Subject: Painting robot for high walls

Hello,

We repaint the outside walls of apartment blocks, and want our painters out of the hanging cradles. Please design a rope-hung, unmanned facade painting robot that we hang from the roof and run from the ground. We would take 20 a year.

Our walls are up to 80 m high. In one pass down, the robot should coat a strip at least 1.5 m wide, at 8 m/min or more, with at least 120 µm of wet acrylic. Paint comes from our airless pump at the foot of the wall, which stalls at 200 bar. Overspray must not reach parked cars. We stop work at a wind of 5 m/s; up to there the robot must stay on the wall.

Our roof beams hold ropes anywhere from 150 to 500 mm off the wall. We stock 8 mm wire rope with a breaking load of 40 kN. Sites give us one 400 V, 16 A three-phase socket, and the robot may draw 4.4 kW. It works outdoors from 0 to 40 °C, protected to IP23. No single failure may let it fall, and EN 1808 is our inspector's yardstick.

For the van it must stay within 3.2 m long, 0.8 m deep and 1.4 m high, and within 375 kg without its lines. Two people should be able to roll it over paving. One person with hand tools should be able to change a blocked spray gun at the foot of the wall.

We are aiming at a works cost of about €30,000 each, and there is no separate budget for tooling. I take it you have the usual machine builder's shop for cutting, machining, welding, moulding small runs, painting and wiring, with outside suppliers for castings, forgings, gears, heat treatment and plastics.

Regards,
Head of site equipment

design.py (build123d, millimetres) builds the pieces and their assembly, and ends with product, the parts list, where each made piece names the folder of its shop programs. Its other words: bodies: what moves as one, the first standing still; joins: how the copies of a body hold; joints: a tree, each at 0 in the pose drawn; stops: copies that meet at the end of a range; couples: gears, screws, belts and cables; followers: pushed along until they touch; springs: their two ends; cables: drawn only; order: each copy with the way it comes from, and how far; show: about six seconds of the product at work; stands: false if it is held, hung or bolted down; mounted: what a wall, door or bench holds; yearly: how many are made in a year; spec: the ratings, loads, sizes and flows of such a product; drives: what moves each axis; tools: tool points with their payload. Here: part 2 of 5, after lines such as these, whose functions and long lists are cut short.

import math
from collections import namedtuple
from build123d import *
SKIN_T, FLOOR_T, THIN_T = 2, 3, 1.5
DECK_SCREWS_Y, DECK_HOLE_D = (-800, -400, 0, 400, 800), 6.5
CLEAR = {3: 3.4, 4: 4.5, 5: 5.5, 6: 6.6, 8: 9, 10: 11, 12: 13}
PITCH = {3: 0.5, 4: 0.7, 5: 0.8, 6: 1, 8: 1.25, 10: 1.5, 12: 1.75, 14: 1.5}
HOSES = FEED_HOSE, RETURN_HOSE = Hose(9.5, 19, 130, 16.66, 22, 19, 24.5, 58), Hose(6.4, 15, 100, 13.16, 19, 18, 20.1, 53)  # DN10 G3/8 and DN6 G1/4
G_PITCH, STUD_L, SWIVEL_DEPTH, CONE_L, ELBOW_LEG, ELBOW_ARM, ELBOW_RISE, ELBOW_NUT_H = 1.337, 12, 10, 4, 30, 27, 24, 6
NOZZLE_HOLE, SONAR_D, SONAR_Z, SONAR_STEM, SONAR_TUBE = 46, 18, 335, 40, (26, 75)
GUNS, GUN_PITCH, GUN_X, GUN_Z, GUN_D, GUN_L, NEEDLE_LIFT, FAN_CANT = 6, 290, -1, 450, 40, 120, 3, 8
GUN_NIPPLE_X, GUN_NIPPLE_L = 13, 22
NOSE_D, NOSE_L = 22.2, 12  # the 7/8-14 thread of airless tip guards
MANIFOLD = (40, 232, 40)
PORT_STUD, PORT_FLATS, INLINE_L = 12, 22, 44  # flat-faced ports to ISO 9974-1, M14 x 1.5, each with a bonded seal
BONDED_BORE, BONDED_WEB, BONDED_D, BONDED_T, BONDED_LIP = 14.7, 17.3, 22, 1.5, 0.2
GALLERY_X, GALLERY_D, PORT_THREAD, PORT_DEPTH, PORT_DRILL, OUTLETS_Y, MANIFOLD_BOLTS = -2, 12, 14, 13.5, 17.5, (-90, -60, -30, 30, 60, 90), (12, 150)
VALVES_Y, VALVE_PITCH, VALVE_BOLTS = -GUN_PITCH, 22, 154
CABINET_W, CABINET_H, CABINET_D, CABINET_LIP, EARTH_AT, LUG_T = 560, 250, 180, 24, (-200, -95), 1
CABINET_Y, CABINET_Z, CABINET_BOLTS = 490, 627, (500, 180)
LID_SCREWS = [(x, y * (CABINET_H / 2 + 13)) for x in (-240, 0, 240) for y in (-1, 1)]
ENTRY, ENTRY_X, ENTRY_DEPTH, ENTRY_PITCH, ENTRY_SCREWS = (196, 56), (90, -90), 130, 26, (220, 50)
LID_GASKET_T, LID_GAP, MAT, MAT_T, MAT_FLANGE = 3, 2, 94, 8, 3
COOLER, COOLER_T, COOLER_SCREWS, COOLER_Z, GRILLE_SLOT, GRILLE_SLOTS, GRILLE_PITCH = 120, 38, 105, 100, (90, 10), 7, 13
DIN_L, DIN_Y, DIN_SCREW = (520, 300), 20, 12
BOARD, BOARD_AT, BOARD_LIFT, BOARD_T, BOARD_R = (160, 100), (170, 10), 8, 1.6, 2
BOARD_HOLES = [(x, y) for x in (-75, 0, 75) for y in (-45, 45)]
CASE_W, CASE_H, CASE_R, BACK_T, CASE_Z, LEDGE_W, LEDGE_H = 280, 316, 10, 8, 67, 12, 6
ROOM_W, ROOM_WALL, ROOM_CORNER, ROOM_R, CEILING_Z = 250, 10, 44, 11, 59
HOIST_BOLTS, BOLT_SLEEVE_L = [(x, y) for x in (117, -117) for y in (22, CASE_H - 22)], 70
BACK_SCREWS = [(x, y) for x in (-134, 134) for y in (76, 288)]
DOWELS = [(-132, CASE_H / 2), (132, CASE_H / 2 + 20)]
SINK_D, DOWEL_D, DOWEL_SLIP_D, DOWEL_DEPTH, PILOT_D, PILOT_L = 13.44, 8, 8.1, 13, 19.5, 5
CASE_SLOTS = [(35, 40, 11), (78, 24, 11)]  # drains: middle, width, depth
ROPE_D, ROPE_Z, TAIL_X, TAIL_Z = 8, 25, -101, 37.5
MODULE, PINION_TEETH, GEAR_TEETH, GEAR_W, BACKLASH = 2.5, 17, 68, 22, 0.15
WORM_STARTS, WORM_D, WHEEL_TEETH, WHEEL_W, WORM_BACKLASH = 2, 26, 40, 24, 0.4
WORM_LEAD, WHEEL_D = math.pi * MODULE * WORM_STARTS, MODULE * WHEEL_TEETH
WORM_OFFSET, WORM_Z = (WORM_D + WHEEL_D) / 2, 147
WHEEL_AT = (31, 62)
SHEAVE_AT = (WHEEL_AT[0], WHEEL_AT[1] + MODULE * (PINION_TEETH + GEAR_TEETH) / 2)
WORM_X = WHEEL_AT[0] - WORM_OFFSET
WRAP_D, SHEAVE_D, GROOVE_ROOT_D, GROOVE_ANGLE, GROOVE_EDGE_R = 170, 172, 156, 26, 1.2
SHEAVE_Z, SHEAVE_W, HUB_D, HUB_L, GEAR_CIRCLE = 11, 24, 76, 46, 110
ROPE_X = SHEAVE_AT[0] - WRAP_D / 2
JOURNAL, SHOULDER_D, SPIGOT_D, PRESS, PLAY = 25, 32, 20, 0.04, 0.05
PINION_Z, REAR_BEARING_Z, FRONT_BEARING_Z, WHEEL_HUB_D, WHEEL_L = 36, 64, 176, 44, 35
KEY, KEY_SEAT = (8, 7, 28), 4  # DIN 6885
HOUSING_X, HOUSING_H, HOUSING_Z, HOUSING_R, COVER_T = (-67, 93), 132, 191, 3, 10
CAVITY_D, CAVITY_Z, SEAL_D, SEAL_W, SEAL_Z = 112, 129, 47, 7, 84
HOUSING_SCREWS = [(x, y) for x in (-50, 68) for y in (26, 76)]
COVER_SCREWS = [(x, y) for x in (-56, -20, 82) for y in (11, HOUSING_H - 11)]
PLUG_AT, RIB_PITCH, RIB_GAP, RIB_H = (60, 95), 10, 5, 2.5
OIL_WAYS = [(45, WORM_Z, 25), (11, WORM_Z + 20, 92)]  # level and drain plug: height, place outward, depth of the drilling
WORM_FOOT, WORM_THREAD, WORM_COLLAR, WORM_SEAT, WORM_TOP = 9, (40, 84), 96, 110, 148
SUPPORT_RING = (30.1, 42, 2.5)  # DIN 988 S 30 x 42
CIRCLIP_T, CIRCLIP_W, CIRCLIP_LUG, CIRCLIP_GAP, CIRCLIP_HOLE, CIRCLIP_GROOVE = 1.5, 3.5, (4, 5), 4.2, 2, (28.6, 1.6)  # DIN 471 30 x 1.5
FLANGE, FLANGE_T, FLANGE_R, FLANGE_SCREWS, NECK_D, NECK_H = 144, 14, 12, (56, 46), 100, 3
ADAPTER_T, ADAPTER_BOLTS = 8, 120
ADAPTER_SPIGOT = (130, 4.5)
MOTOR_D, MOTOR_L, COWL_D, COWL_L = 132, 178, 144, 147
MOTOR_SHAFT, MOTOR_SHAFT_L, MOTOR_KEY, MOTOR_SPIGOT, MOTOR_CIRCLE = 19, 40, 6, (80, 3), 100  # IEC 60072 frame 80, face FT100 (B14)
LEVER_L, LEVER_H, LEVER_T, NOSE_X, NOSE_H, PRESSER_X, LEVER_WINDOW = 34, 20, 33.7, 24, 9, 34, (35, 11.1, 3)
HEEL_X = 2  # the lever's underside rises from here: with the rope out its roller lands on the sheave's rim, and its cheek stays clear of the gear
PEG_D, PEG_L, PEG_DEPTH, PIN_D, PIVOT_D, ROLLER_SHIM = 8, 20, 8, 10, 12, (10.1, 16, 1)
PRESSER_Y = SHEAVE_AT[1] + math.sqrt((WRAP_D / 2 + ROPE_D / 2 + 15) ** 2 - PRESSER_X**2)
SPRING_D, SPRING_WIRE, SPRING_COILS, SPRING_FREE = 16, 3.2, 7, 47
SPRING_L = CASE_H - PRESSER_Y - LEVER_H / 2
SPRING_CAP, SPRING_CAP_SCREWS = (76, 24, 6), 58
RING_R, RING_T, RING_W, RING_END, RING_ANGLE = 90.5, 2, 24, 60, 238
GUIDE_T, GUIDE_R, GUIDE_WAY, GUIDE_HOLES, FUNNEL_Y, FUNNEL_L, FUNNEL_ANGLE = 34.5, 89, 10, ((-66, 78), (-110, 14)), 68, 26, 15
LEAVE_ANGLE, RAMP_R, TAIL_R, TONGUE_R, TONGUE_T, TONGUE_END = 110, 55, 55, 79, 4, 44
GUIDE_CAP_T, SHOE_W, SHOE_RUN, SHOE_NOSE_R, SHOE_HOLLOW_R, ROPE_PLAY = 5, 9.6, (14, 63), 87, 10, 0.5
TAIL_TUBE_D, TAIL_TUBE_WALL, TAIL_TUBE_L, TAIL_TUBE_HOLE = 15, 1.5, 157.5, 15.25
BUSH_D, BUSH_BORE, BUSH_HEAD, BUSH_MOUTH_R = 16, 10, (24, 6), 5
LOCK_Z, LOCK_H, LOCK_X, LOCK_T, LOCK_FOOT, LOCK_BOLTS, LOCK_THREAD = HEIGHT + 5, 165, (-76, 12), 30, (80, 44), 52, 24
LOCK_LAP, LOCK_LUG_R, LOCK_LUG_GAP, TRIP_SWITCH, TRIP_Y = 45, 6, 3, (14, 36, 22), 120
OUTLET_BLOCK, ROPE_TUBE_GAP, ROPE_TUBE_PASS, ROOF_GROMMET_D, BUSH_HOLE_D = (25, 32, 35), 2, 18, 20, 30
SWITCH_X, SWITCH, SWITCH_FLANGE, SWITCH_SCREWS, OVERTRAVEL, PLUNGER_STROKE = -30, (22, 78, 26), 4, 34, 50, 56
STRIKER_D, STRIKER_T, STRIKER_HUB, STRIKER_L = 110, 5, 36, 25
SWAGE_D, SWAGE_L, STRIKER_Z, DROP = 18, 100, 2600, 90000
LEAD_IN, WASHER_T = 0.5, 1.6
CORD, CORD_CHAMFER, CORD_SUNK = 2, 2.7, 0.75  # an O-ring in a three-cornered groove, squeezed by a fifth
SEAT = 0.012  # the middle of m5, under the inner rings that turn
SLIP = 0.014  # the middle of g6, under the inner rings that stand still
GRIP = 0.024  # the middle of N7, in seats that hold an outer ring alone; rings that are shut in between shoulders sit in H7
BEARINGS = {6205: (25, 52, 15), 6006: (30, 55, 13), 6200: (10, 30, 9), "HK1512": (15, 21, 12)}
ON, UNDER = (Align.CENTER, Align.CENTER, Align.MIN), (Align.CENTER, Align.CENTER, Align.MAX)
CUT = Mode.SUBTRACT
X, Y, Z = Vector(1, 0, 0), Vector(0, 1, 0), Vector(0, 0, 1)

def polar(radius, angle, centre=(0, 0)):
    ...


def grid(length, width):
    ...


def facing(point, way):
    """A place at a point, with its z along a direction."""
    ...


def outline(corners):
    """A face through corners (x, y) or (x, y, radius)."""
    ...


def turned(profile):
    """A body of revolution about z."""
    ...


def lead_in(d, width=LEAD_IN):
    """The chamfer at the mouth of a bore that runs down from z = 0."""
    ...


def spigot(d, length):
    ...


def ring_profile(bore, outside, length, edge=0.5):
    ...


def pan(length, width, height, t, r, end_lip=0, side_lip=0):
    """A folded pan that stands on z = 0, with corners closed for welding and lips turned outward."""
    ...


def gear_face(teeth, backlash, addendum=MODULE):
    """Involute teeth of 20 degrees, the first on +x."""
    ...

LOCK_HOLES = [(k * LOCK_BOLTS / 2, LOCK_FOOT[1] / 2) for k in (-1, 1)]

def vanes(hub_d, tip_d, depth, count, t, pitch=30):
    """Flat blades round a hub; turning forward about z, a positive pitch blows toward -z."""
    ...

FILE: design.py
def make_gun_body():
    """Automatic airless gun; the tip points to -z."""
    with BuildPart() as gun:
        add(turned([(1, -NOSE_L), (NOSE_D / 2, -NOSE_L, 1), (NOSE_D / 2, 0), (GUN_D / 2, 0, 1.5), (GUN_D / 2, GUN_L, 1.5), (3.03, GUN_L),
                    (3.03, 100 + NEEDLE_LIFT), (15.03, 100 + NEEDLE_LIFT), (15.03, 90), (3.03, 90), (3.03, 6), (1, 6)]))
        with Locations(*[(k * GUN_NIPPLE_X, 0, GUN_L) for k in (-1, 1)]):  # paint and air nipples
            Cylinder(5.5, GUN_NIPPLE_L, align=ON)
    return gun.part


def make_gun_needle():
    return turned([(0, 6), (3, 6), (3, 90), (15, 90), (15, 100), (3, 100), (3, GUN_L + 14, 0.5), (0, GUN_L + 14)])


def make_tip_guard():
    """The fan spreads along y, between the horns."""
    with BuildPart() as guard:
        add(turned([(1, -NOSE_L - 6), (16, -NOSE_L - 6, 1), (16, -2, 1), (NOSE_D / 2, -2), (NOSE_D / 2, -NOSE_L), (1, -NOSE_L)]))
        with BuildSketch(Plane.XZ):
            for k in (-1, 1):
                add(outline([(k * 6, -NOSE_L - 6), (k * 12, -NOSE_L - 6), (k * 18, -44), (k * 14, -44)]))
        extrude(amount=6, both=True)
    return guard.part


END_PORTS = [facing((GALLERY_X, k * MANIFOLD[1] / 2, 0), k * Y) for k in (-1, 1)]
SIDE_PORTS = [facing((MANIFOLD[0] / 2, y, 0), X) for y in (*OUTLETS_Y, 0)]


def make_manifold():
    with BuildPart() as block:
        Box(*MANIFOLD)
        with Locations(END_PORTS[0]):
            Hole(GALLERY_D / 2)
        with Locations(*END_PORTS, *SIDE_PORTS):
            Hole(PORT_THREAD / 2, PORT_DEPTH)
            Hole((PORT_THREAD - PITCH[PORT_THREAD]) / 2, PORT_DRILL)
        with Locations(*[(MANIFOLD_BOLTS[0], k * MANIFOLD_BOLTS[1] / 2) for k in (-1, 1)]):
            Hole(CLEAR[6] / 2)
    return block.part


def sealing_cone(hose):
    """A hose end's nose, or its seat in a stud that ends at z = 0."""
    mouth = 0.4 * hose.thread
    return turned([(0, -CONE_L), (mouth - CONE_L * math.tan(math.radians(30)), -CONE_L), (mouth, 0), (0, 0)])


def port_fitting(body_d, length, bore, hose=None):
    """Screws into an M14 x 1.5 port; its hexagon covers the bonded seal."""
    with BuildPart() as fitting:
        Cylinder(PORT_THREAD / 2, PORT_STUD, align=UNDER)
        with BuildSketch():
            RegularPolygon(PORT_FLATS / 2, 6, major_radius=False)
        extrude(amount=8)
        with Locations((0, 0, 8)):
            Cylinder(body_d / 2, length, align=ON)
        if hose:
            with Locations((0, 0, length + 8 + STUD_L)):
                Cylinder(hose.thread / 2, STUD_L, align=UNDER)
                add(sealing_cone(hose), mode=CUT)
        with Locations((0, 0, -PORT_STUD)):
            Cylinder(bore / 2, (PORT_STUD + 8 + length + STUD_L) if body_d < 15 or hose else 12, align=ON, mode=CUT)
    return fitting.part


def make_port_seal_lip():
    bore, web = BONDED_BORE / 2, BONDED_WEB / 2
    side = [(bore, 0.4), (bore + 0.3, -BONDED_LIP), (bore + 0.7, -BONDED_LIP), (web, 0)]
    return turned(side + [(r, BONDED_T - z) for r, z in side[::-1]])


def make_hose_nipple():
    return port_fitting(13, 16, 6)


def make_strainer():
    return port_fitting(30, INLINE_L, 8, FEED_HOSE)


def make_dump_valve():
    return port_fitting(34, INLINE_L, 4, RETURN_HOSE)


def make_pressure_transmitter():
    return port_fitting(21, 42, 3)


def make_valve_island():
    with BuildPart() as island:
        Box(50, VALVE_BOLTS + 16, 16, align=ON)
        with GridLocations(0, VALVE_PITCH, 1, GUNS):
            Box(46, 19, 58, align=ON)
            with Locations(facing((23, 0, 30), X)):
                Cylinder(5, 12, align=ON)
        with GridLocations(0, VALVE_BOLTS, 1, 2):
            Hole(CLEAR[6] / 2)
    return island.part


def lock_nut(thread, flats, height):
    with BuildPart() as nut:
        with BuildSketch():
            RegularPolygon(flats / 2, 6, major_radius=False)
        extrude(amount=height)
        Hole(thread / 2)
    return nut.part


def make_hose_coupling(hose):
    """Swivel nut and swaged ferrule; the nut's rim lies on z = 0."""
    with BuildPart() as coupling:
        with BuildSketch():
            RegularPolygon(hose.flats / 2, 6, major_radius=False)
        extrude(amount=hose.nut)
        add(turned([(0, hose.nut), (0.42 * hose.flats, hose.nut), (0.42 * hose.flats, hose.nut + 5), (hose.ferrule / 2, hose.nut + 5, 1),
                    (hose.ferrule / 2, hose.end, 1), (0, hose.end)]))
        Hole(hose.thread / 2, SWIVEL_DEPTH)
        with Locations((0, 0, SWIVEL_DEPTH)):
            add(sealing_cone(hose))
        Hole(0.4 * hose.bore)
    return coupling.part


def make_hose_elbow(hose):
    """Its hexagon stands on z = 0; the long leg points down, the short one to -y."""
    with BuildPart() as elbow:
        with BuildSketch():
            RegularPolygon(hose.flats / 2, 6, major_radius=False, rotation=30)
        extrude(amount=ELBOW_NUT_H)
        with BuildSketch(Plane.YZ):
            half, top = hose.thread / 2, ELBOW_RISE + hose.flats / 2
            add(outline([(half, ELBOW_NUT_H), (half, top, half), (STUD_L - ELBOW_ARM, top), (STUD_L - ELBOW_ARM, top - hose.flats), (-half, ELBOW_NUT_H)]))
        extrude(amount=half + 1, both=True)
        for way, start, length, threaded in ((-Z, 0, ELBOW_LEG, ELBOW_LEG), (-Y, ELBOW_RISE, ELBOW_ARM, STUD_L)):
            with Locations(facing(Z * start + way * length, way)):
                Cylinder(half, threaded, align=UNDER)
                add(sealing_cone(hose), mode=CUT)
                Hole(0.4 * hose.bore, length + ELBOW_RISE - start + 0.5 * hose.bore)
    return elbow.part


def make_wall_sensor():
    """Its face lies at the bottom of a sound tube, whose still air keeps the mist off it."""
    d, length = SONAR_TUBE
    with BuildPart() as sensor:
        Cylinder(d / 2, length, align=ON)
        Cylinder(SONAR_D / 2, SONAR_STEM, align=UNDER)
        with Locations((0, 0, length)):
            Hole(d / 2 - 2, length - 5)
    return sensor.part


# ---------------------------------------------------------------- cabinets

DIN_X = (0, -110)
din_screws = lambda kind: [(DIN_X[kind] + k * (DIN_L[kind] / 2 - DIN_SCREW), DIN_Y) for k in (-1, 1)]
STANDOFFS = [(BOARD_AT[0] + x, BOARD_AT[1] + y) for x, y in BOARD_HOLES]
CLINCH_D, STANDOFF_D = 6.4, 4.2


def cabinet(kind):
    with BuildPart() as box:
        add(pan(CABINET_W, CABINET_H, CABINET_D, THIN_T, THIN_T, CABINET_LIP, CABINET_LIP))
        for places, d in ((grid(*CABINET_BOLTS), DECK_HOLE_D), ([EARTH_AT], 6), (din_screws(kind), CLEAR[4]), (LID_SCREWS, CLINCH_D), *[(STANDOFFS, STANDOFF_D)] * kind):
            with Locations(*places):
                Hole(d / 2)
        with BuildSketch(Plane.XZ.offset(CABINET_H / 2)):
            with Locations((ENTRY_X[kind], ENTRY_DEPTH)):
                RectangleRounded(*ENTRY, 5)
                with GridLocations(*ENTRY_SCREWS, 2, 2):
                    Circle(CLEAR[5] / 2)
        extrude(amount=-THIN_T, mode=CUT)
    return box.part


def make_drive_cabinet():
    """Air comes in through a filter on one end wall, passes the inverters, and is blown out through a second on the other."""
    shell = cabinet(0)
    with BuildPart() as box:
        add(shell)
        for side in (-1, 1):
            with BuildSketch(Plane.YZ.offset(side * (CABINET_W - THIN_T) / 2)):
                with Locations((0, COOLER_Z)):
                    with GridLocations(GRILLE_PITCH, 0, GRILLE_SLOTS, 1):
                        SlotOverall(*GRILLE_SLOT, rotation=90)
                    with GridLocations(COOLER_SCREWS, COOLER_SCREWS, 2, 2):
                        Circle(CLEAR[4] / 2)
            extrude(amount=THIN_T, both=True, mode=CUT)
    return box.part


def make_filter_grille():
    with BuildPart() as grille:
        with BuildSketch():
            RectangleRounded(COOLER, COOLER, 6)
        extrude(amount=MAT_FLANGE)
        with BuildSketch():
            RectangleRounded(MAT + 6, MAT + 6, 9)
        extrude(amount=MAT_T + 2)
        with BuildSketch():
            RectangleRounded(MAT, MAT, 6)
        extrude(amount=MAT_T, mode=CUT)
        with BuildSketch():
            with GridLocations(GRILLE_PITCH, 0, GRILLE_SLOTS, 1):
                SlotOverall(*GRILLE_SLOT, rotation=90)
        extrude(amount=MAT_T + 2, mode=CUT)
        with GridLocations(COOLER_SCREWS, COOLER_SCREWS, 2, 2):
            Hole(CLEAR[4] / 2)
    return grille.part


def make_filter_mat():
    with BuildPart() as mat:
        with BuildSketch():
            RectangleRounded(MAT, MAT, 6)
        extrude(amount=MAT_T)
    return mat.part


def make_cooler_frame():
    with BuildPart() as frame:
        with BuildSketch(Plane.XY, Plane.XY.offset(COOLER_T - 5)):
            RectangleRounded(COOLER, COOLER, 6)
        extrude(amount=5)
        Cylinder(COOLER / 2 - 0.2, COOLER_T, align=ON)
        Hole(COOLER / 2 - 2.5)
        with PolarLocations(0, 3, 90):
            Box(COOLER / 2 - 1.5, 5, 5, align=(Align.MIN, Align.CENTER, Align.MIN))
        add(turned([(0, 0), (32, 0), (32, 5), (4, 5), (4, COOLER_T - 2.6), (7, COOLER_T - 2.6), (7, COOLER_T - 1), (0, COOLER_T - 1)]))
        with GridLocations(COOLER_SCREWS, COOLER_SCREWS, 2, 2):
            Hole(4 / 2)
    return frame.part


def make_cooler_rotor():
    rotor = vanes(64, COOLER - 8, 30, 5, 1.5)
    with BuildPart() as wheel:
        with Locations((0, 0, 20.2)):
            add(rotor)
        Hole(4.04)
    return wheel.part


def make_control_cabinet():
    return cabinet(1)


def make_cabinet_lid():
    with BuildPart() as lid:
        with BuildSketch():
            RectangleRounded(CABINET_W + 2 * CABINET_LIP, CABINET_H + 2 * CABINET_LIP, 12)
        extrude(amount=THIN_T)
        for places, d in ((LID_SCREWS, CLEAR[5]), ([EARTH_AT], 6)):
            with Locations(*places):
                Hole(d / 2)
    return lid.part


def make_lid_gasket():
    with BuildPart() as gasket:
        with BuildSketch():
            RectangleRounded(CABINET_W + 2 * CABINET_LIP, CABINET_H + 2 * CABINET_LIP, 12)
            RectangleRounded(CABINET_W - 6, CABINET_H - 6, 3, mode=CUT)
        extrude(amount=LID_GASKET_T)
        with Locations(*LID_SCREWS):
            Hole(DECK_HOLE_D / 2)
    return gasket.part


def make_entry_plate():
    with BuildPart() as plate:
        with BuildSketch():
            RectangleRounded(ENTRY_SCREWS[0] + 16, ENTRY_SCREWS[1] + 20, 6)
        extrude(amount=10)
        with GridLocations(ENTRY_PITCH, ENTRY_PITCH, 7, 2):
            Hole(15 / 2)
        with GridLocations(*ENTRY_SCREWS, 2, 2):
            Hole(5 / 2)
    return plate.part


def din_rail(length):
    """Top-hat rail 35 x 7.5, IEC 60715."""
    half = [(13.5, 0), (13.5, 6.5), (17.5, 6.5), (17.5, 7.5), (12.5, 7.5), (12.5, 1)]
    with BuildPart() as rail:
        with BuildSketch(Plane.YZ):
            add(outline(half + [(-y, z) for y, z in half[::-1]]))
        extrude(amount=length / 2, both=True)
        with GridLocations(length - 2 * DIN_SCREW, 0, 2, 1):
            Hole(CLEAR[4] / 2)
    return rail.part


def make_long_din_rail():
    return din_rail(DIN_L[0])


def make_short_din_rail():
    return din_rail(DIN_L[1])


def rail_unit(width, height, depth, poles):
    """Switchgear that clips on the 35 mm rail, with a row of terminals above and below."""
    with BuildPart() as unit:
        with Locations((0, 0, 4)):
            Box(width, height, depth - 14, align=ON)
            Box(width, height - 30, depth, align=ON)
        with Locations((0, 0, 6.5)):
            Box(width, 35, 1, align=ON, mode=CUT)
            Box(width, 31, 10, align=UNDER, mode=CUT)
        with Locations((0, 0, depth - 10)):
            with GridLocations(width / poles, height - 15, poles, 2):
                Hole(2, 5)
    return unit.part


# name: width, height, depth, poles, cabinet, place along the rail
SWITCHGEAR = {"Breaker": (72, 86, 70, 4, 0, [-196]), "Contactor": (45, 78, 86, 4, 0, [-134, -86, -38]), "Inverter": (72, 142, 146, 6, 0, [32, 116]),
              "Power terminals": (72, 60, 46, 12, 0, [196]), "Power supply": (63, 125, 114, 4, 1, [-204]), "Safety relay": (23, 99, 114, 4, 1, [-152]),
              "Radio receiver": (54, 90, 62, 6, 1, [-110]), "Inclinometer": (36, 90, 58, 4, 1, [-62]), "Signal terminals": (52, 60, 46, 10, 1, [-14])}
RAIL_STOP, RAIL_STOPS = (8, 50, 34, 1), ([-236, -8, 72, 156, 236], [-239.5, 16])


def make_switchgear(name):
    return rail_unit(*SWITCHGEAR[name][:4])


def make_controller_board():
    with BuildPart() as board:
        with BuildSketch():
            RectangleRounded(*BOARD, BOARD_R)
        extrude(amount=BOARD_T)
        with Locations(*BOARD_HOLES):
            Hole(3.2 / 2)
    return board.part


# ---------------------------------------------------------------- hoist

ROOM = [(side * x, y, ROOM_R) for side in (1, -1) for x, y in
        [(ROOM_W / 2 - ROOM_CORNER, ROOM_WALL), (ROOM_W / 2, ROOM_WALL + ROOM_CORNER), (ROOM_W / 2, CASE_H - ROOM_WALL - ROOM_CORNER),
         (ROOM_W / 2 - ROOM_CORNER, CASE_H - ROOM_WALL)][::side]]
PIVOTS = [(SHEAVE_AT[0] + side * (PRESSER_X + LEVER_L), PRESSER_Y) for side in (-1, 1)]
GUIDE_SCREWS = [(SHEAVE_AT[0] + x, SHEAVE_AT[1] + y) for x, y in GUIDE_HOLES]
BIG_BORE, BIG_W = BEARINGS[6205][1:]
TOP_D, TOP_BORE, TOP_W = BEARINGS[6006]
SMALL_D, SMALL_BORE, SMALL_W = BEARINGS["HK1512"]
SPRING_HOLES, CAP_THREADS = ([(SHEAVE_AT[0] + side * x, CASE_H, ROPE_Z) for side in (-1, 1)] for x in (PRESSER_X - NOSE_X, SPRING_CAP_SCREWS / 2))
TIGHT_BORE, PINION_HOLE, OUTLET_AT, OUTLET_SEAT = BIG_BORE - GRIP, 48.5, (TAIL_X, 0, TAIL_Z), ROOM_WALL + 2


def make_hoist_case():
    with BuildPart() as case:
        with BuildSketch(Plane.XY.offset(BACK_T)):
            RectangleRounded(CASE_W, CASE_H, CASE_R, align=(Align.CENTER, Align.MIN))
        extrude(amount=CASE_Z - BACK_T)
        with Locations(*[(side * CASE_W / 2, CASE_H / 2, CASE_Z) for side in (-1, 1)]):
            Box(2 * LEDGE_W, CASE_H, LEDGE_H, align=UNDER, mode=CUT)
        with BuildSketch(Plane.XY.offset(BACK_T)):
            add(outline(ROOM))
        extrude(amount=CEILING_Z - BACK_T, mode=CUT)
        for x, width, depth in CASE_SLOTS:
            with Locations((x, 0, BACK_T)):
                Box(width, 2 * (ROOM_WALL + ROOM_CORNER), depth, align=ON, mode=CUT)
        for places, d in ((HOIST_BOLTS, CLEAR[12]), (HOUSING_SCREWS, CLEAR[8]), (BACK_SCREWS, CLEAR[6]), ([SHEAVE_AT], SPIGOT_D)):
            with Locations(*places):
                Hole(d / 2)
        with Locations((*WHEEL_AT, CASE_Z)):
            CounterBoreHole(PINION_HOLE / 2, BIG_BORE / 2, CASE_Z - REAR_BEARING_Z, CASE_Z - CEILING_Z)
            add(lead_in(BIG_BORE), mode=CUT)
        with Locations(*[facing((x, y, BACK_T), -Z) for x, y in DOWELS]):
            Hole(DOWEL_D / 2, DOWEL_DEPTH)
        for places, d in (([(ROPE_X, CASE_H, ROPE_Z)], BUSH_D), (SPRING_HOLES, SPRING_D + 1), (CAP_THREADS, 6)):
            with Locations(*[facing(point, Y) for point in places]):
                Hole(d / 2, ROOM_WALL + 2)
        with Locations(facing(OUTLET_AT, -Y)):
            CounterBoreHole(TAIL_TUBE_HOLE / 2, BUSH_D / 2, OUTLET_SEAT, ROOM_CORNER)
    return case.part


def make_back_plate():
    with BuildPart() as plate:
        with BuildSketch():
            RectangleRounded(CASE_W, CASE_H, CASE_R, align=(Align.CENTER, Align.MIN))
        extrude(amount=BACK_T)
        for places, d in ((HOIST_BOLTS, CLEAR[12]), ([SHEAVE_AT], SPIGOT_D), (DOWELS, DOWEL_SLIP_D), (PIVOTS, PIN_D), (GUIDE_SCREWS, 5), (BACK_SCREWS, 6)):
            with Locations(*places):
                Hole(d / 2)
    return plate.part


# The tail guide stands on the back plate, with its origin on the sheave's axis. A place on the rope's way out: along the tangent, and out from the axis
leaving = lambda run, out=WRAP_D / 2: polar(run, LEAVE_ANGLE + 90, polar(out, LEAVE_ANGLE))
RAMP_ANGLE = math.acos(1 - (TAIL_Z - ROPE_Z) / 2 / RAMP_R)
RAMP_END = (leaving(0, WRAP_D / 2 - TAIL_R)[0] + SHEAVE_AT[0] - TAIL_X - TAIL_R) / math.sin(math.radians(LEAVE_ANGLE))
RAMP_START = RAMP_END - 2 * RAMP_R * math.sin(RAMP_ANGLE)
GROOVE_Z, NOSE_TOP = ROPE_Z - BACK_T, SHEAVE_Z + SHEAVE_W - BACK_T - 1
TONGUE_Z, RELIEF_H, SHOE_Z = GROOVE_Z - TONGUE_T / 2, GROOVE_Z + ROPE_D / 2, GROOVE_Z + 3
BLUNT_AT, BLUNT_D = leaving(41, 79), 6
GUIDE_CORNERS = [(0, 0), leaving(8, 78), leaving(SHOE_RUN[0], 84), (*leaving(SHOE_RUN[0], 95), 2), (-102, 84.5, 10), (-130, 52, 30), (-143, 22, 30), (-143, 0, 2)]


def tail_way():
    """The rope's axis: straight out of the groove, up the two halves of a ramp over the loaded rope, and round a bend down to the tail tube."""
    ramp = lambda run, z, way, share: (*leaving(run + way * RAMP_R * math.sin(share * RAMP_ANGLE)), z - BACK_T + way * RAMP_R * (1 - math.cos(share * RAMP_ANGLE)))
    centre, shares = leaving(RAMP_END, WRAP_D / 2 - TAIL_R), (0, 0.5, 1)
    arcs = ([ramp(RAMP_START, ROPE_Z, 1, share) for share in shares], [ramp(RAMP_END, TAIL_Z, -1, share) for share in shares[::-1]],
            [(*polar(TAIL_R, LEAVE_ANGLE + share * (190 - LEAVE_ANGLE), centre), TAIL_Z - BACK_T) for share in shares])
    return [Edge.make_line((*leaving(0), GROOVE_Z), arcs[0][0]), *[Edge.make_three_point_arc(*arc) for arc in arcs]]


def channel_way():
    return [Pos(0, 0, (GUIDE_WAY - ROPE_D) / 2 - ROPE_PLAY) * edge for edge in tail_way()]


def shoe_way():
    return [Pos(0, 0, ROPE_D / 2 + ROPE_PLAY - SHOE_HOLLOW_R) * edge for edge in tail_way()[:3]]


def fall_ways():
    """The loaded rope's axis, and the three flares of the funnel that takes in its tip."""
    throat, (spread, length) = Vector(-WRAP_D / 2, FUNNEL_Y, GROOVE_Z), polar(FUNNEL_L, 90 - FUNNEL_ANGLE)
    mouth = throat + Y * length
    return [Edge.make_line(throat - Y * (FUNNEL_Y + GUIDE_WAY), mouth), *[Edge.make_line(throat, mouth + side * spread) for side in (X, -X, Z)]]


def trough(edge, radius, side):
    """A round-bottomed cut along an edge, open upward (1) or downward (-1)."""
    section = outline([(radius, side * GUIDE_T), (radius, -side * radius, radius), (-radius, -side * radius, radius), (-radius, side * GUIDE_T)])
    return Solid.sweep(Plane(origin=edge @ 0, x_dir=Z.cross(edge % 0), z_dir=edge % 0) * section, edge)


def guide_face(radius):
    with BuildSketch() as sketch:
        add(outline(GUIDE_CORNERS))
        Circle(radius, mode=CUT)
    return sketch.face()


def make_tail_guide():
    """Its tongue strips the rope out of the groove; once the rope is clear of the rim, a channel lifts it over the slot of the loaded rope and turns it down."""
    body, tongue = guide_face(GUIDE_R), guide_face(TONGUE_R)
    with BuildPart() as guide:
        extrude(body, amount=GUIDE_T, dir=Z)
        extrude(Plane.XY.offset(TONGUE_Z) * tongue, amount=TONGUE_T, dir=Z)
        for edges, side in ((channel_way(), 1), (fall_ways(), -1)):
            for edge in edges:
                add(trough(edge, GUIDE_WAY / 2, side), mode=CUT)
        with BuildSketch():  # ends the tongue where the loaded rope runs onto the sheave
            RectangleRounded(WRAP_D, 2 * TONGUE_END, GUIDE_WAY / 2)
        extrude(amount=RELIEF_H, mode=CUT)
        with Locations((*BLUNT_AT, TONGUE_Z + TONGUE_T)):  # takes the knife edge off the channel's inner wall
            Cylinder(BLUNT_D / 2, GUIDE_T, align=ON, mode=CUT)
        with Locations(*GUIDE_HOLES):
            Hole(CLEAR[5] / 2)
    return guide.part


def shoe_face():
    return outline([leaving(SHOE_RUN[end], (WRAP_D + side * SHOE_W) / 2) for end, side in ((0, -1), (1, -1), (1, 1), (0, 1))])


def make_guide_cap():
    """Closes the channel. Its shoe holds the taut tail in the groove's plane until it has left the rim, and its nose reaches in under the gear."""
    plate, shoe = guide_face(GUIDE_R), shoe_face()
    with BuildPart() as cap:
        extrude(Plane.XY.offset(SHOE_Z) * shoe, amount=GUIDE_T - SHOE_Z, dir=Z)
        Cylinder(SHOE_NOSE_R, NOSE_TOP, align=ON, mode=CUT)
        with Locations((0, 0, NOSE_TOP)):
            Cylinder(GUIDE_R, GUIDE_T, align=ON, mode=CUT)
        for edge in shoe_way():
            add(trough(edge, SHOE_HOLLOW_R, -1), mode=CUT)
        extrude(Plane.XY.offset(GUIDE_T) * plate, amount=GUIDE_CAP_T, dir=Z)
        with Locations(*GUIDE_HOLES):
            Hole(CLEAR[5] / 2)
    return cap.part


def make_tail_tube():
    """Leads the rope's tip from the guide to the outlet bush."""
    with BuildPart() as tube:
        Cylinder(TAIL_TUBE_D / 2, TAIL_TUBE_L, align=ON)
        Hole(TAIL_TUBE_D / 2 - TAIL_TUBE_WALL)
    return tube.part


AXLE = [(0, -PILOT_L), (PILOT_D / 2, -PILOT_L, 1), (PILOT_D / 2, 0), ((SPIGOT_D + PRESS) / 2, 1), ((SPIGOT_D + PRESS) / 2, BACK_T), (SHOULDER_D / 2, BACK_T, 0.5),
        (SHOULDER_D / 2, SHEAVE_Z, 0.5), ((JOURNAL - SLIP) / 2, SHEAVE_Z), ((JOURNAL - SLIP) / 2, CEILING_Z, 0.7), ((SPIGOT_D - PLAY) / 2, CEILING_Z),
        ((SPIGOT_D - PLAY) / 2, CASE_Z - 0.5, 0.7), (0, CASE_Z - 0.5)]


def make_sheave_axle():
    """Its end stands out of the back plate, as the hoist's pilot in the end plate."""
    return turned(AXLE)


groove_half = lambda radius: (radius - WRAP_D / 2 + ROPE_D / 2 / math.sin(math.radians(GROOVE_ANGLE / 2))) * math.tan(math.radians(GROOVE_ANGLE / 2))
GROOVE = [(d / 2, ROPE_Z - SHEAVE_Z + side * groove_half(d / 2)) for d, side in ((SHEAVE_D, -1), (GROOVE_ROOT_D, -1), (GROOVE_ROOT_D, 1), (SHEAVE_D, 1))]
SHEAVE = [(TIGHT_BORE / 2, 0, 0.7), (SHEAVE_D / 2, 0, 1), (SHEAVE_D / 2, SHEAVE_W, 1), ((HUB_D - PLAY) / 2, SHEAVE_W), ((HUB_D - PLAY) / 2, HUB_L, 1),
          (TIGHT_BORE / 2, HUB_L, 0.7), (TIGHT_BORE / 2, HUB_L - BIG_W), (23, HUB_L - BIG_W), (23, BIG_W), (TIGHT_BORE / 2, BIG_W)]
GEAR_SCREWS = [polar(GEAR_CIRCLE / 2, 60 * k) for k in range(6)]
GEAR_SINK_D = 17.92


def make_sheave():
    with BuildPart() as sheave:
        add(turned(SHEAVE))
        add(turned(GROOVE), mode=CUT)
        fillet(sheave.edges().filter_by(GeomType.CIRCLE).group_by(SortBy.RADIUS)[-1].sort_by(Axis.Z)[1:-1], GROOVE_EDGE_R)
        with Locations(*GEAR_SCREWS):
            Hole(8 / 2)
    return sheave.part


def make_sheave_gear():
    with BuildPart() as gear:
        extrude(gear_face(GEAR_TEETH, BACKLASH), amount=GEAR_W, dir=Z)
        Hole(HUB_D / 2)
        with Locations(*[(x, y, GEAR_W) for x, y in GEAR_SCREWS]):
            CounterSinkHole(CLEAR[8] / 2, GEAR_SINK_D / 2, counter_sink_angle=90)
    return gear.part


WHEEL_Z = WORM_Z - WHEEL_W / 2
KEY_Z = WHEEL_Z + WHEEL_L / 2
PINION_SHAFT = [(0, PINION_Z), (MODULE * (PINION_TEETH + 2) / 2, PINION_Z), (MODULE * (PINION_TEETH + 2) / 2, PINION_Z + GEAR_W), (SHOULDER_D / 2, PINION_Z + GEAR_W),
                (SHOULDER_D / 2, REAR_BEARING_Z, 0.5), ((JOURNAL + SEAT) / 2, REAR_BEARING_Z), ((JOURNAL + SEAT) / 2, HOUSING_Z - 0.5, 1), (0, HOUSING_Z - 0.5)]


def make_pinion_shaft():
    with BuildPart() as shaft:
        extrude(Plane.XY.offset(PINION_Z) * gear_face(PINION_TEETH, BACKLASH), amount=GEAR_W, dir=Z)
        add(turned([(0, PINION_Z + GEAR_W), *PINION_SHAFT[3:]]))
        with BuildSketch(Plane.YZ.offset(JOURNAL / 2 - KEY_SEAT)):
            with Locations((0, KEY_Z)):
                SlotOverall(KEY[2], KEY[0], rotation=90)
        extrude(amount=KEY_SEAT, mode=CUT)
    return shaft.part


def make_wheel_key():
    with BuildPart() as key:
        with BuildSketch(Plane.YZ):
            SlotOverall(KEY[2], KEY[0], rotation=90)
        extrude(amount=KEY[1])
    return key.part

WORM_TIP, WORM_ROOT, WORM_NECK, COLLAR_R = WORM_D / 2 + MODULE, WORM_D / 2 - 1.25 * MODULE, 9.8, 17.5
WHEEL_TWIST = 360 * WHEEL_W * WORM_LEAD / (math.pi**2 * WORM_D * WHEEL_D)
WHEEL_KEYWAY = JOURNAL / 2 + 3.3


def make_worm_wheel():
    """Throated, with right-handed teeth; the middle of the face has a tooth on +x."""
    teeth = Rot(0, 0, -WHEEL_TWIST / 2) * gear_face(WHEEL_TEETH, WORM_BACKLASH, 1.3 * MODULE)
    with BuildPart() as wheel:
        with Locations((0, 0, WHEEL_W / 2)):
            Cylinder(WHEEL_D / 2 + MODULE, WHEEL_W)
            Torus(WORM_OFFSET, WORM_TIP + 0.2 * MODULE, mode=CUT)  # roots
        add(Solid.extrude_linear_with_rotation(teeth, (0, 0, 0), (0, 0, WHEEL_W), WHEEL_TWIST))
        with Locations((0, 0, WHEEL_W / 2)):
            Torus(WORM_OFFSET, WORM_D / 2 - MODULE, mode=CUT)  # throat
        with Locations((0, 0, WHEEL_W)):
            Cylinder(WHEEL_HUB_D / 2, WHEEL_L - WHEEL_W, align=ON)
        Hole(JOURNAL / 2)
        add(lead_in(JOURNAL), rotation=(180, 0, 0), mode=CUT)
        Box(WHEEL_KEYWAY, KEY[0], WHEEL_L, align=(Align.MIN, Align.CENTER, Align.MIN), mode=CUT)
    return wheel.part


CHIP_ROOM, WORM_KEYWAY = 2, (MOTOR_KEY, MOTOR_SHAFT / 2 + 2.8)
MOTOR_SEAT, CIRCLIP_AT = HOUSING_H + FLANGE_T + ADAPTER_T, WORM_SEAT + TOP_W + SUPPORT_RING[2]
WORM_SOCKET = MOTOR_SHAFT_L - (MOTOR_SEAT - WORM_TOP) + CHIP_ROOM
WORM = [(0, WORM_FOOT), (SMALL_D / 2, WORM_FOOT, 1), (SMALL_D / 2, WORM_FOOT + SMALL_W + 1), (WORM_NECK, WORM_FOOT + SMALL_W + 1), (WORM_NECK, WORM_COLLAR),
        (COLLAR_R, WORM_COLLAR, 1), (COLLAR_R, WORM_SEAT, 0.5), ((TOP_D + SEAT) / 2, WORM_SEAT), ((TOP_D + SEAT) / 2, WORM_TOP, 1)]
WORM_BORE = [(MOTOR_SHAFT / 2, WORM_TOP, LEAD_IN), (MOTOR_SHAFT / 2, WORM_TOP - WORM_SOCKET), (0, WORM_TOP - WORM_SOCKET)]
worm_gap = lambda radius: WORM_LEAD / WORM_STARTS / 4 + (radius - WORM_D / 2) * math.tan(math.radians(20))


def make_worm():
    """Two right-handed starts; a gap lies on +x at the height of the wheel's axis."""
    start = WHEEL_AT[1] - 2 * WORM_LEAD
    section = outline([(r, start + side * worm_gap(r)) for r, side in ((WORM_ROOT, -1), (WORM_TIP + 0.5, -1), (WORM_TIP + 0.5, 1), (WORM_ROOT, 1))])
    turn = Solid.sweep(Plane.XZ * section, Wire([Edge.make_helix(WORM_LEAD, WORM_LEAD, WORM_D / 2, (0, 0, start))]), is_frenet=True)
    with BuildPart() as worm:
        with Locations((0, 0, WORM_THREAD[0])):
            Cylinder(WORM_TIP, WORM_THREAD[1] - WORM_THREAD[0], align=ON)
        for k in range(4):
            for angle in (0, 180):
                add(Pos(0, 0, k * WORM_LEAD) * Rot(0, 0, angle) * turn, mode=CUT)
        add(turned(WORM + WORM_BORE))
        with Locations((0, 0, CIRCLIP_AT + CIRCLIP_T - CIRCLIP_GROOVE[1])):
            add(make_ring(CIRCLIP_GROOVE[0], 2 * COLLAR_R, CIRCLIP_GROOVE[1]), mode=CUT)
        with Locations((0, 0, WORM_TOP)):
            Box(WORM_KEYWAY[1], WORM_KEYWAY[0], WORM_SOCKET - CHIP_ROOM, align=(Align.MIN, Align.CENTER, Align.MAX), mode=CUT)
    return worm.part


SPACERS = {"axle": CEILING_Z - SHEAVE_Z - HUB_L - 0.2, "sheave": HUB_L - 2 * BIG_W, "wheel": FRONT_BEARING_Z - WHEEL_Z - WHEEL_L}
spacer_profile = lambda kind: ring_profile(JOURNAL + 0.1, SHOULDER_D, SPACERS[kind], 0.1 if kind == "axle" else 0.7)
SEAL_SLEEVE = ring_profile(JOURNAL + SEAT - GRIP, SHOULDER_D, WHEEL_Z - REAR_BEARING_Z - BIG_W, 0.7)


def make_sheave_spacer():
    return turned(spacer_profile("sheave"))


def make_axle_spacer():
    return turned(spacer_profile("axle"))


def make_seal_sleeve():
    """The seal's hard, ground track; pressed on, so that it turns with the shaft and no oil passes under it."""
    return turned(SEAL_SLEEVE)


def make_wheel_spacer():
    return turned(spacer_profile("wheel"))


HOUSING_W, HOUSING_MID = HOUSING_X[1] - HOUSING_X[0], (sum(HOUSING_X) / 2, HOUSING_H / 2)
HOUSING_CORNERS = [(HOUSING_X[end], y, HOUSING_R) for end, y in ((0, 0), (1, 0), (1, HOUSING_H), (0, HOUSING_H))]
FLANGE_HOLES = [(WORM_X + x, HOUSING_H, WORM_Z + z) for x, z in grid(*FLANGE_SCREWS)]
HOUSING_THREAD, COVER_THREAD, FLANGE_THREAD, PLUG_THREAD = 20, 11.5, 14, 11
# bores for the worm, from the top: diameter, height of the floor
WORM_BORES = [(TOP_BORE, WORM_SEAT), (48, WORM_SEAT - 1.5), (37, WORM_FOOT + SMALL_W), (SMALL_BORE - GRIP, WORM_FOOT - 2)]
# bores for the wheel shaft, from the back: diameter, where it ends
SHAFT_BORES = [(BIG_BORE, REAR_BEARING_Z + BIG_W), (SEAL_D, SEAL_Z + SEAL_W), (38, CAVITY_Z)]


def make_gear_housing():
    with BuildPart() as housing:
        extrude(Plane.XY.offset(CASE_Z) * outline(HOUSING_CORNERS), amount=HOUSING_Z - CASE_Z, dir=Z)
        with Locations((*WHEEL_AT, HOUSING_Z)):
            Hole(CAVITY_D / 2, HOUSING_Z - CAVITY_Z)
        for d, end in SHAFT_BORES:
            with Locations((*WHEEL_AT, CASE_Z)):
                Hole(d / 2, end - CASE_Z)
        for d, floor in WORM_BORES:
            with Locations(facing((WORM_X, HOUSING_H, WORM_Z), Y)):
                Hole(d / 2, HOUSING_H - floor)
        with Locations(*[(x, y, CASE_Z) for x, y in HOUSING_SCREWS]):
            Hole(8 / 2, HOUSING_THREAD)
        with Locations(*[(x, y, HOUSING_Z) for x, y in COVER_SCREWS]):
            Hole(6 / 2, COVER_THREAD)
        with Locations(*[facing(point, Y) for point in FLANGE_HOLES]):
            Hole(6 / 2, FLANGE_THREAD)
        for y, z, depth in OIL_WAYS:
            with Locations(facing((HOUSING_X[0], y, z), -X)):
                CounterBoreHole(9 / 2, 10 / 2, PLUG_THREAD, depth)
        with Locations(facing((*WHEEL_AT, CASE_Z), -Z)):
            add(lead_in(BIG_BORE), mode=CUT)
        for mouth, way, d in (((*WHEEL_AT, HOUSING_Z), Z, CAVITY_D), ((WORM_X, HOUSING_H, WORM_Z), Y, TOP_BORE)):
            with Locations(facing(mouth, way)):
                add(lead_in(d, CORD_CHAMFER), mode=CUT)
    return housing.part


COVER_SPIGOT, COVER_REGISTER, COVER_BOSS, COVER_TOP = 4, CAVITY_D - 0.2, 68, HOUSING_Z + COVER_T
RIB_LINES = [(HOUSING_MID[0] + k * RIB_PITCH * math.sqrt(2), HOUSING_MID[1]) for k in range(-9, 10)]
COVER_BORES = [(BIG_BORE, BIG_W + 0.3), (40, BIG_W + 1.5)]
COVER_HEAD_D, COVER_SEAT, PLUG_SEAT_D, PLUG_SEAT = 12, COVER_TOP - 4, 20, COVER_TOP - RIB_H - 0.5


def make_gear_cover():
    with BuildPart() as cover:
        extrude(Plane.XY.offset(HOUSING_Z) * outline(HOUSING_CORNERS), amount=COVER_T, dir=Z)
        with BuildSketch(Plane.XY.offset(COVER_TOP)):
            with Locations(*RIB_LINES):
                Rectangle(3 * HOUSING_H, RIB_GAP, rotation=-45)
        extrude(amount=-RIB_H, mode=CUT)
        with Locations((*WHEEL_AT, HOUSING_Z)):
            add(spigot(COVER_REGISTER, COVER_SPIGOT))
            Cylinder(COVER_BOSS / 2, BIG_W, align=UNDER)
        with Locations(facing((*WHEEL_AT, FRONT_BEARING_Z), -Z)):
            for d, depth in COVER_BORES:
                Hole(d / 2, depth)
            add(lead_in(BIG_BORE), mode=CUT)
        with Locations(*[(x, y, COVER_TOP) for x, y in COVER_SCREWS]):
            CounterBoreHole(CLEAR[6] / 2, COVER_HEAD_D / 2, COVER_TOP - COVER_SEAT)
        with Locations((*PLUG_AT, COVER_TOP)):
            CounterBoreHole(10 / 2, PLUG_SEAT_D / 2, COVER_TOP - PLUG_SEAT)
    return cover.part


FLANGE_SPIGOT, REGISTER_D, REGISTER_DEPTH = HOUSING_H - WORM_SEAT - TOP_W - 0.2, ADAPTER_SPIGOT[0], 6
WORM_SEAL_D, WORM_SEAL_TOP, FLANGE_BORE = 40, 6, 34
# bores of the flange, from below, for the circlip and for the seal: diameter, where it ends
FLANGE_BORES = [(48, -3), (WORM_SEAL_D, WORM_SEAL_TOP)]
FACE_SCREWS = [polar(MOTOR_CIRCLE / 2, angle) for angle in range(45, 360, 90)]


def make_motor_flange():
    with BuildPart() as flange:
        with BuildSketch(Plane.XY.offset(NECK_H)):
            RectangleRounded(FLANGE, FLANGE, FLANGE_R)
        extrude(amount=FLANGE_T - NECK_H)
        Cylinder(NECK_D / 2 + NECK_H, NECK_H, align=ON)
        Torus(NECK_D / 2 + NECK_H, NECK_H, mode=CUT)  # blends the neck into the plate
        add(spigot(TOP_BORE - PLAY, FLANGE_SPIGOT))
        with Locations(facing((0, 0, -FLANGE_SPIGOT), -Z)):
            for d, end in FLANGE_BORES:
                Hole(d / 2, FLANGE_SPIGOT + end)
        with Locations(facing((0, 0, FLANGE_BORES[0][1]), -Z)):
            add(lead_in(WORM_SEAL_D), mode=CUT)
        with Locations((0, 0, FLANGE_T)):
            CounterBoreHole(FLANGE_BORE / 2, REGISTER_D / 2, REGISTER_DEPTH)
            add(lead_in(REGISTER_D), mode=CUT)
            with GridLocations(ADAPTER_BOLTS, ADAPTER_BOLTS, 2, 2):
                Hole(8 / 2)
        with Locations(*[(x, y, FLANGE_T - REGISTER_DEPTH) for x, y in grid(*FLANGE_SCREWS)]):
            CounterSinkHole(CLEAR[6] / 2, SINK_D / 2, counter_sink_angle=90)
    return flange.part


def make_motor_adapter():
    """Screwed to the motor's face from below, on the bench; its corners are then screwed to the flange from above."""
    register, depth = ADAPTER_SPIGOT
    with BuildPart() as adapter:
        with BuildSketch():
            RectangleRounded(FLANGE, FLANGE, FLANGE_R)
        extrude(amount=ADAPTER_T)
        add(spigot(register - 2 * PLAY, depth))
        with Locations((0, 0, ADAPTER_T)):
            Hole(MOTOR_SPIGOT[0] / 2)
            add(lead_in(MOTOR_SPIGOT[0]), mode=CUT)
            with GridLocations(ADAPTER_BOLTS, ADAPTER_BOLTS, 2, 2):
                Hole(CLEAR[8] / 2)
        with Locations(*[facing((x, y, -depth), -Z) for x, y in FACE_SCREWS]):
            CounterSinkHole(CLEAR[6] / 2, SINK_D / 2, counter_sink_angle=90)
    return adapter.part


NOSE_TIP = -NOSE_X - SPRING_D / 2 - 1


def lever_face():
    corners = [(LEVER_L, LEVER_H / 2), (NOSE_TIP, LEVER_H / 2), (NOSE_TIP, LEVER_H / 2 - NOSE_H), (-HEEL_X, -LEVER_H / 2), (LEVER_L, -LEVER_H / 2)]
    with BuildSketch() as sketch:
        with BuildLine():
            Polyline(*corners)
            ThreePointArc(corners[-1], (LEVER_L + LEVER_H / 2, 0), corners[0])
        make_face()
    return sketch.face()


def make_pressure_lever():
    """A fork in the rope's plane: the roller runs in its window at the origin, the pivot is on +x, and the spring stands on its nose."""
    face = lever_face()
    with BuildPart() as lever:
        extrude(face, amount=LEVER_T / 2, both=True)
        Hole(PIN_D / 2)
        with Locations((LEVER_L, 0)):
            Hole(PIVOT_D / 2)
        with Locations(facing((-NOSE_X, LEVER_H / 2, 0), Y)):
            Hole(PEG_D / 2, PEG_DEPTH)
        with BuildSketch(Plane.XZ):
            RectangleRounded(*LEVER_WINDOW)
        extrude(amount=LEVER_H, both=True, mode=CUT)
    return lever.part


CAP_HOLES = [(side * SPRING_CAP_SCREWS / 2, 0) for side in (-1, 1)]


def make_spring_cap():
    """Its two screws draw the springs down; taken off, it frees the rope and lets the springs out."""
    with BuildPart() as cap:
        with BuildSketch():
            RectangleRounded(*SPRING_CAP[:2], 4)
        extrude(amount=SPRING_CAP[2])
        with Locations(*CAP_HOLES):
            Hole(CLEAR[6] / 2)
    return cap.part


def make_reeving_ring():
    """Bends the rope's tip round the sheave as it is fed in from above."""
    with BuildPart() as ring:
        with BuildSketch(Plane.XZ.rotated((0, 0, 180 - RING_ANGLE))):
            with Locations((RING_R, 0)):
                Rectangle(RING_T, RING_W, align=(Align.MIN, Align.MIN))
        revolve(axis=Axis.Z, revolution_arc=RING_ANGLE)
    return ring.part


PRESSER_Z, LEVER_Z, CHEEK_Z = ROPE_Z - BEARINGS[6200][2] / 2, ROPE_Z - LEVER_T / 2, ROPE_Z - LEVER_WINDOW[1] / 2
ROLLER_PIN = [(0, LEVER_Z + 0.5), ((PIN_D + PRESS) / 2, LEVER_Z + 0.5, 0.5), ((PIN_D + PRESS) / 2, CHEEK_Z - 1), ((PIN_D + SEAT / 2) / 2, CHEEK_Z),
              ((PIN_D + SEAT / 2) / 2, LEVER_Z + LEVER_T - 0.5, 0.5), (0, LEVER_Z + LEVER_T - 0.5)]
PIVOT_PIN = [(0, 0.3), ((PIN_D + PRESS) / 2, 0.3, 0.5), ((PIN_D + PRESS) / 2, BACK_T), ((PIVOT_D - PLAY) / 2, BACK_T), ((PIVOT_D - PLAY) / 2, 2 * ROPE_Z - BACK_T),
             (8, 2 * ROPE_Z - BACK_T), (8, CEILING_Z - 0.5, 0.5), (0, CEILING_Z - 0.5)]
ROPE_BUSH = [(BUSH_BORE / 2, -ROOM_WALL, 1.2), ((BUSH_D + PRESS) / 2, -ROOM_WALL, 0.7), ((BUSH_D + PRESS) / 2, 0), (BUSH_HEAD[0] / 2, 0),
             (BUSH_HEAD[0] / 2, BUSH_HEAD[1], 1), (BUSH_BORE / 2, BUSH_HEAD[1])]
STRIKER = [((SWAGE_D + 0.2) / 2, 0, 0.5), (STRIKER_D / 2, 0, 0.5), (STRIKER_D / 2, STRIKER_T, 0.5), (STRIKER_HUB / 2, STRIKER_T), (STRIKER_HUB / 2, STRIKER_L, 1),
           ((SWAGE_D + 0.2) / 2, STRIKER_L, 0.5)]
STRIKER_SCREW_Z = (STRIKER_T + STRIKER_L) / 2


def make_roller_pin():
    return turned(ROLLER_PIN)


def make_pivot_pin():
    return turned(PIVOT_PIN)


def make_rope_bush():
    """Hardened and bell-mouthed: at the hoist's inlet, at its outlet, in the fairlead, and where the safety rope leaves the floor."""
    with BuildPart() as bush:
        add(turned(ROPE_BUSH))
        fillet(bush.edges().group_by(Axis.Z)[-1].sort_by(SortBy.RADIUS)[0], BUSH_MOUTH_R)
    return bush.part


def make_lever_spring():
    with BuildPart() as spring:
        Cylinder(SPRING_D / 2, SPRING_L, align=ON)
        Hole(SPRING_D / 2 - SPRING_WIRE)
    return spring.part


def make_striker():
    with BuildPart() as striker:
        add(turned(STRIKER))
        with Locations(facing((STRIKER_HUB / 2, 0, STRIKER_SCREW_Z), X)):
            Hole(6 / 2, STRIKER_HUB / 2)
    return striker.part


def make_rope_eye():
    """Swaged eye terminal at the top of a rope."""
    with BuildPart() as eye:
        Cylinder(SWAGE_D / 2, SWAGE_L, align=ON)
        with Locations((0, 0, SWAGE_L + 18)):
            Torus(20, 6, rotation=(0, 90, 0))
    return eye.part


LOCK_FACE = ROPE_Z + LOCK_T / 2
SWITCH_AT = (SWITCH_X, LOCK_H - 2 - SWITCH[1], LOCK_FACE)
SWITCH_HOLES = [(SWITCH_X + k * SWITCH_SCREWS / 2, SWITCH_AT[1] + SWITCH[1] / 2) for k in (-1, 1)]
PLUNGER_D, PISTON_D, PISTON_L, PISTON_TOP = 10, 14, 10, SWITCH[1] - 6


def make_rope_lock():
    """Fall arrester, bolted to its lug above the roof: its governor shuts its jaws on the safety rope if that runs too fast. The rope lies along y."""
    with BuildPart() as lock:
        Box(*LOCK_FOOT, LOCK_FACE, align=(Align.CENTER, Align.MIN, Align.MIN))
        with BuildSketch(Plane.XY.offset(ROPE_Z)):
            with Locations((sum(LOCK_X) / 2, LOCK_H / 2)):
                RectangleRounded(LOCK_X[1] - LOCK_X[0], LOCK_H, 3)
        extrude(amount=LOCK_T / 2, both=True)
        with Locations((LOCK_X[0] + 36, 48, LOCK_FACE)):
            Cylinder(30, 14, align=ON)  # governor
            Box(8, 44, 22, align=ON)  # reset handle
        with Locations((LOCK_X[1], TRIP_Y, ROPE_Z)):
            Box(*TRIP_SWITCH, align=(Align.MIN, Align.CENTER, Align.CENTER))  # the jaws open this switch as they shut
        with Locations(facing((0, LOCK_H, ROPE_Z), Y)):
            CounterSinkHole(BUSH_BORE / 2, BUSH_BORE / 2 + 1, counter_sink_angle=90)
        with Locations(*LOCK_HOLES):
            Hole(12 / 2, LOCK_THREAD)
        with Locations(*[(x, y, LOCK_FACE) for x, y in SWITCH_HOLES]):
            Hole(5 / 2, 10)
    return lock.part


ROPE_TUBE_L = LOCK_Z - ROPE_TUBE_GAP - FLOOR_T - ROOM_WALL


def make_rope_tube():
    """Leads the safety rope, and the rain on it, from the lock through the body to the bush in the floor."""
    with BuildPart() as tube:
        Cylinder(TAIL_TUBE_D / 2, ROPE_TUBE_L, align=ON)
        chamfer(tube.edges().filter_by(GeomType.CIRCLE), LEAD_IN)
        Hole(TAIL_TUBE_D / 2 - TAIL_TUBE_WALL)
    return tube.part


def make_limit_switch():
    """It lies on the rope lock, with its plunger along y."""
    width, length, height = SWITCH
    with BuildPart() as switch:
        with Locations((0, length / 2)):
            Box(*SWITCH, align=ON)
            Box(SWITCH_SCREWS + 12, 20, SWITCH_FLANGE, align=ON)
            with GridLocations(SWITCH_SCREWS, 0, 2, 1):
                Hole(CLEAR[5] / 2)
        with Locations(facing((0, PISTON_TOP, height / 2), Y)):
            Cylinder(PLUNGER_D / 2 + PLAY, length, align=ON, mode=CUT)
            Cylinder(PISTON_D / 2 + PLAY, PISTON_L + PLUNGER_STROKE, align=UNDER, mode=CUT)
    return switch.part


def make_limit_plunger():
    """Its tip stands above the rope lock and the motor's cowl."""
    tip = LOCK_H + OVERTRAVEL - SWITCH_AT[1] - PISTON_TOP
    return turned([(0, -PISTON_L), (PISTON_D / 2, -PISTON_L), (PISTON_D / 2, 0), (PLUNGER_D / 2, 0), (PLUNGER_D / 2, tip, 2), (0, tip)])


# The brake motor stands on z = 0 with its terminal box on +x
TERMINAL_BOX, TERMINAL_Z, COWL_LUG, COWL_LUG_Z, COWL_LUG_ANGLE = (50, 95, 108), 73, (16, 32), 42, 205
SHIELD_T, FACE_THREAD, ROTOR_D, CORE_Z, CORE_L, BRAKE_L, GOVERNOR_D = 16, 14.5, 74, 40, 100, 60, 66


def make_motor_frame():
    with BuildPart() as frame:
        Cylinder(MOTOR_D / 2, MOTOR_L, align=ON)
        Cylinder(MOTOR_SPIGOT[0] / 2 - 0.01, MOTOR_SPIGOT[1], align=UNDER)
        with PolarLocations(MOTOR_D / 2 - 1, 4, 45):  # lugs and tie bolts
            Cylinder(4.5, MOTOR_L, align=ON)
            for z in (SHIELD_T, MOTOR_L - 16):
                with Locations((-1, 0, z)):
                    Cylinder(6.5, 16, align=ON)
            for side in (-1, 1):  # a rib to each side, spreading upward
                with Locations((0, side * 11, MOTOR_L / 2 + 13.5)):
                    Box(6, 3, MOTOR_L - 33, rotation=(-side * 2.5, 0, 0))
        with Locations((MOTOR_D / 2 - 10, 0, TERMINAL_Z)):
            Box(*TERMINAL_BOX, align=(Align.MIN, Align.CENTER, Align.MIN))
            with Locations((TERMINAL_BOX[0], 0, -1)):
                Box(5, TERMINAL_BOX[1] + 2, TERMINAL_BOX[2] + 2, align=(Align.MIN, Align.CENTER, Align.MIN))  # its lid
            with Locations(*[facing((TERMINAL_BOX[0] + 5, y, TERMINAL_BOX[2] / 2 + z), X) for y, z in grid(TERMINAL_BOX[1] - 14, TERMINAL_BOX[2] - 14)]):
                Cone(3.5, 2.5, 2, align=ON)  # screw heads
            with Locations((32, -28), (32, 14)):
                Cylinder(11, 20, align=UNDER)  # glands
        with Locations((0, 0, MOTOR_L)):
            Cylinder(COWL_D / 2 + 0.5, 20, align=ON, mode=CUT)
        with Locations((0, 0, SHIELD_T)):
            Cylinder(MOTOR_D / 2 - 5, MOTOR_L - 2 * SHIELD_T, align=ON, mode=CUT)
        Hole(10.03)
        with Locations(*FACE_SCREWS):
            Hole(6 / 2, FACE_THREAD)
    return frame.part


def make_motor_stator():
    inside, outside = ROTOR_D / 2 + 0.4, MOTOR_D / 2 - 5
    return turned([(inside, CORE_Z), (inside + 3, CORE_Z), (inside + 3, CORE_Z - 20, 3), (outside - 4, CORE_Z - 20, 3), (outside - 4, CORE_Z), (outside, CORE_Z),
                   (outside, CORE_Z + CORE_L), (outside - 4, CORE_Z + CORE_L), (outside - 4, CORE_Z + CORE_L + 20, 3), (inside + 3, CORE_Z + CORE_L + 20, 3),
                   (inside + 3, CORE_Z + CORE_L), (inside, CORE_Z + CORE_L)])
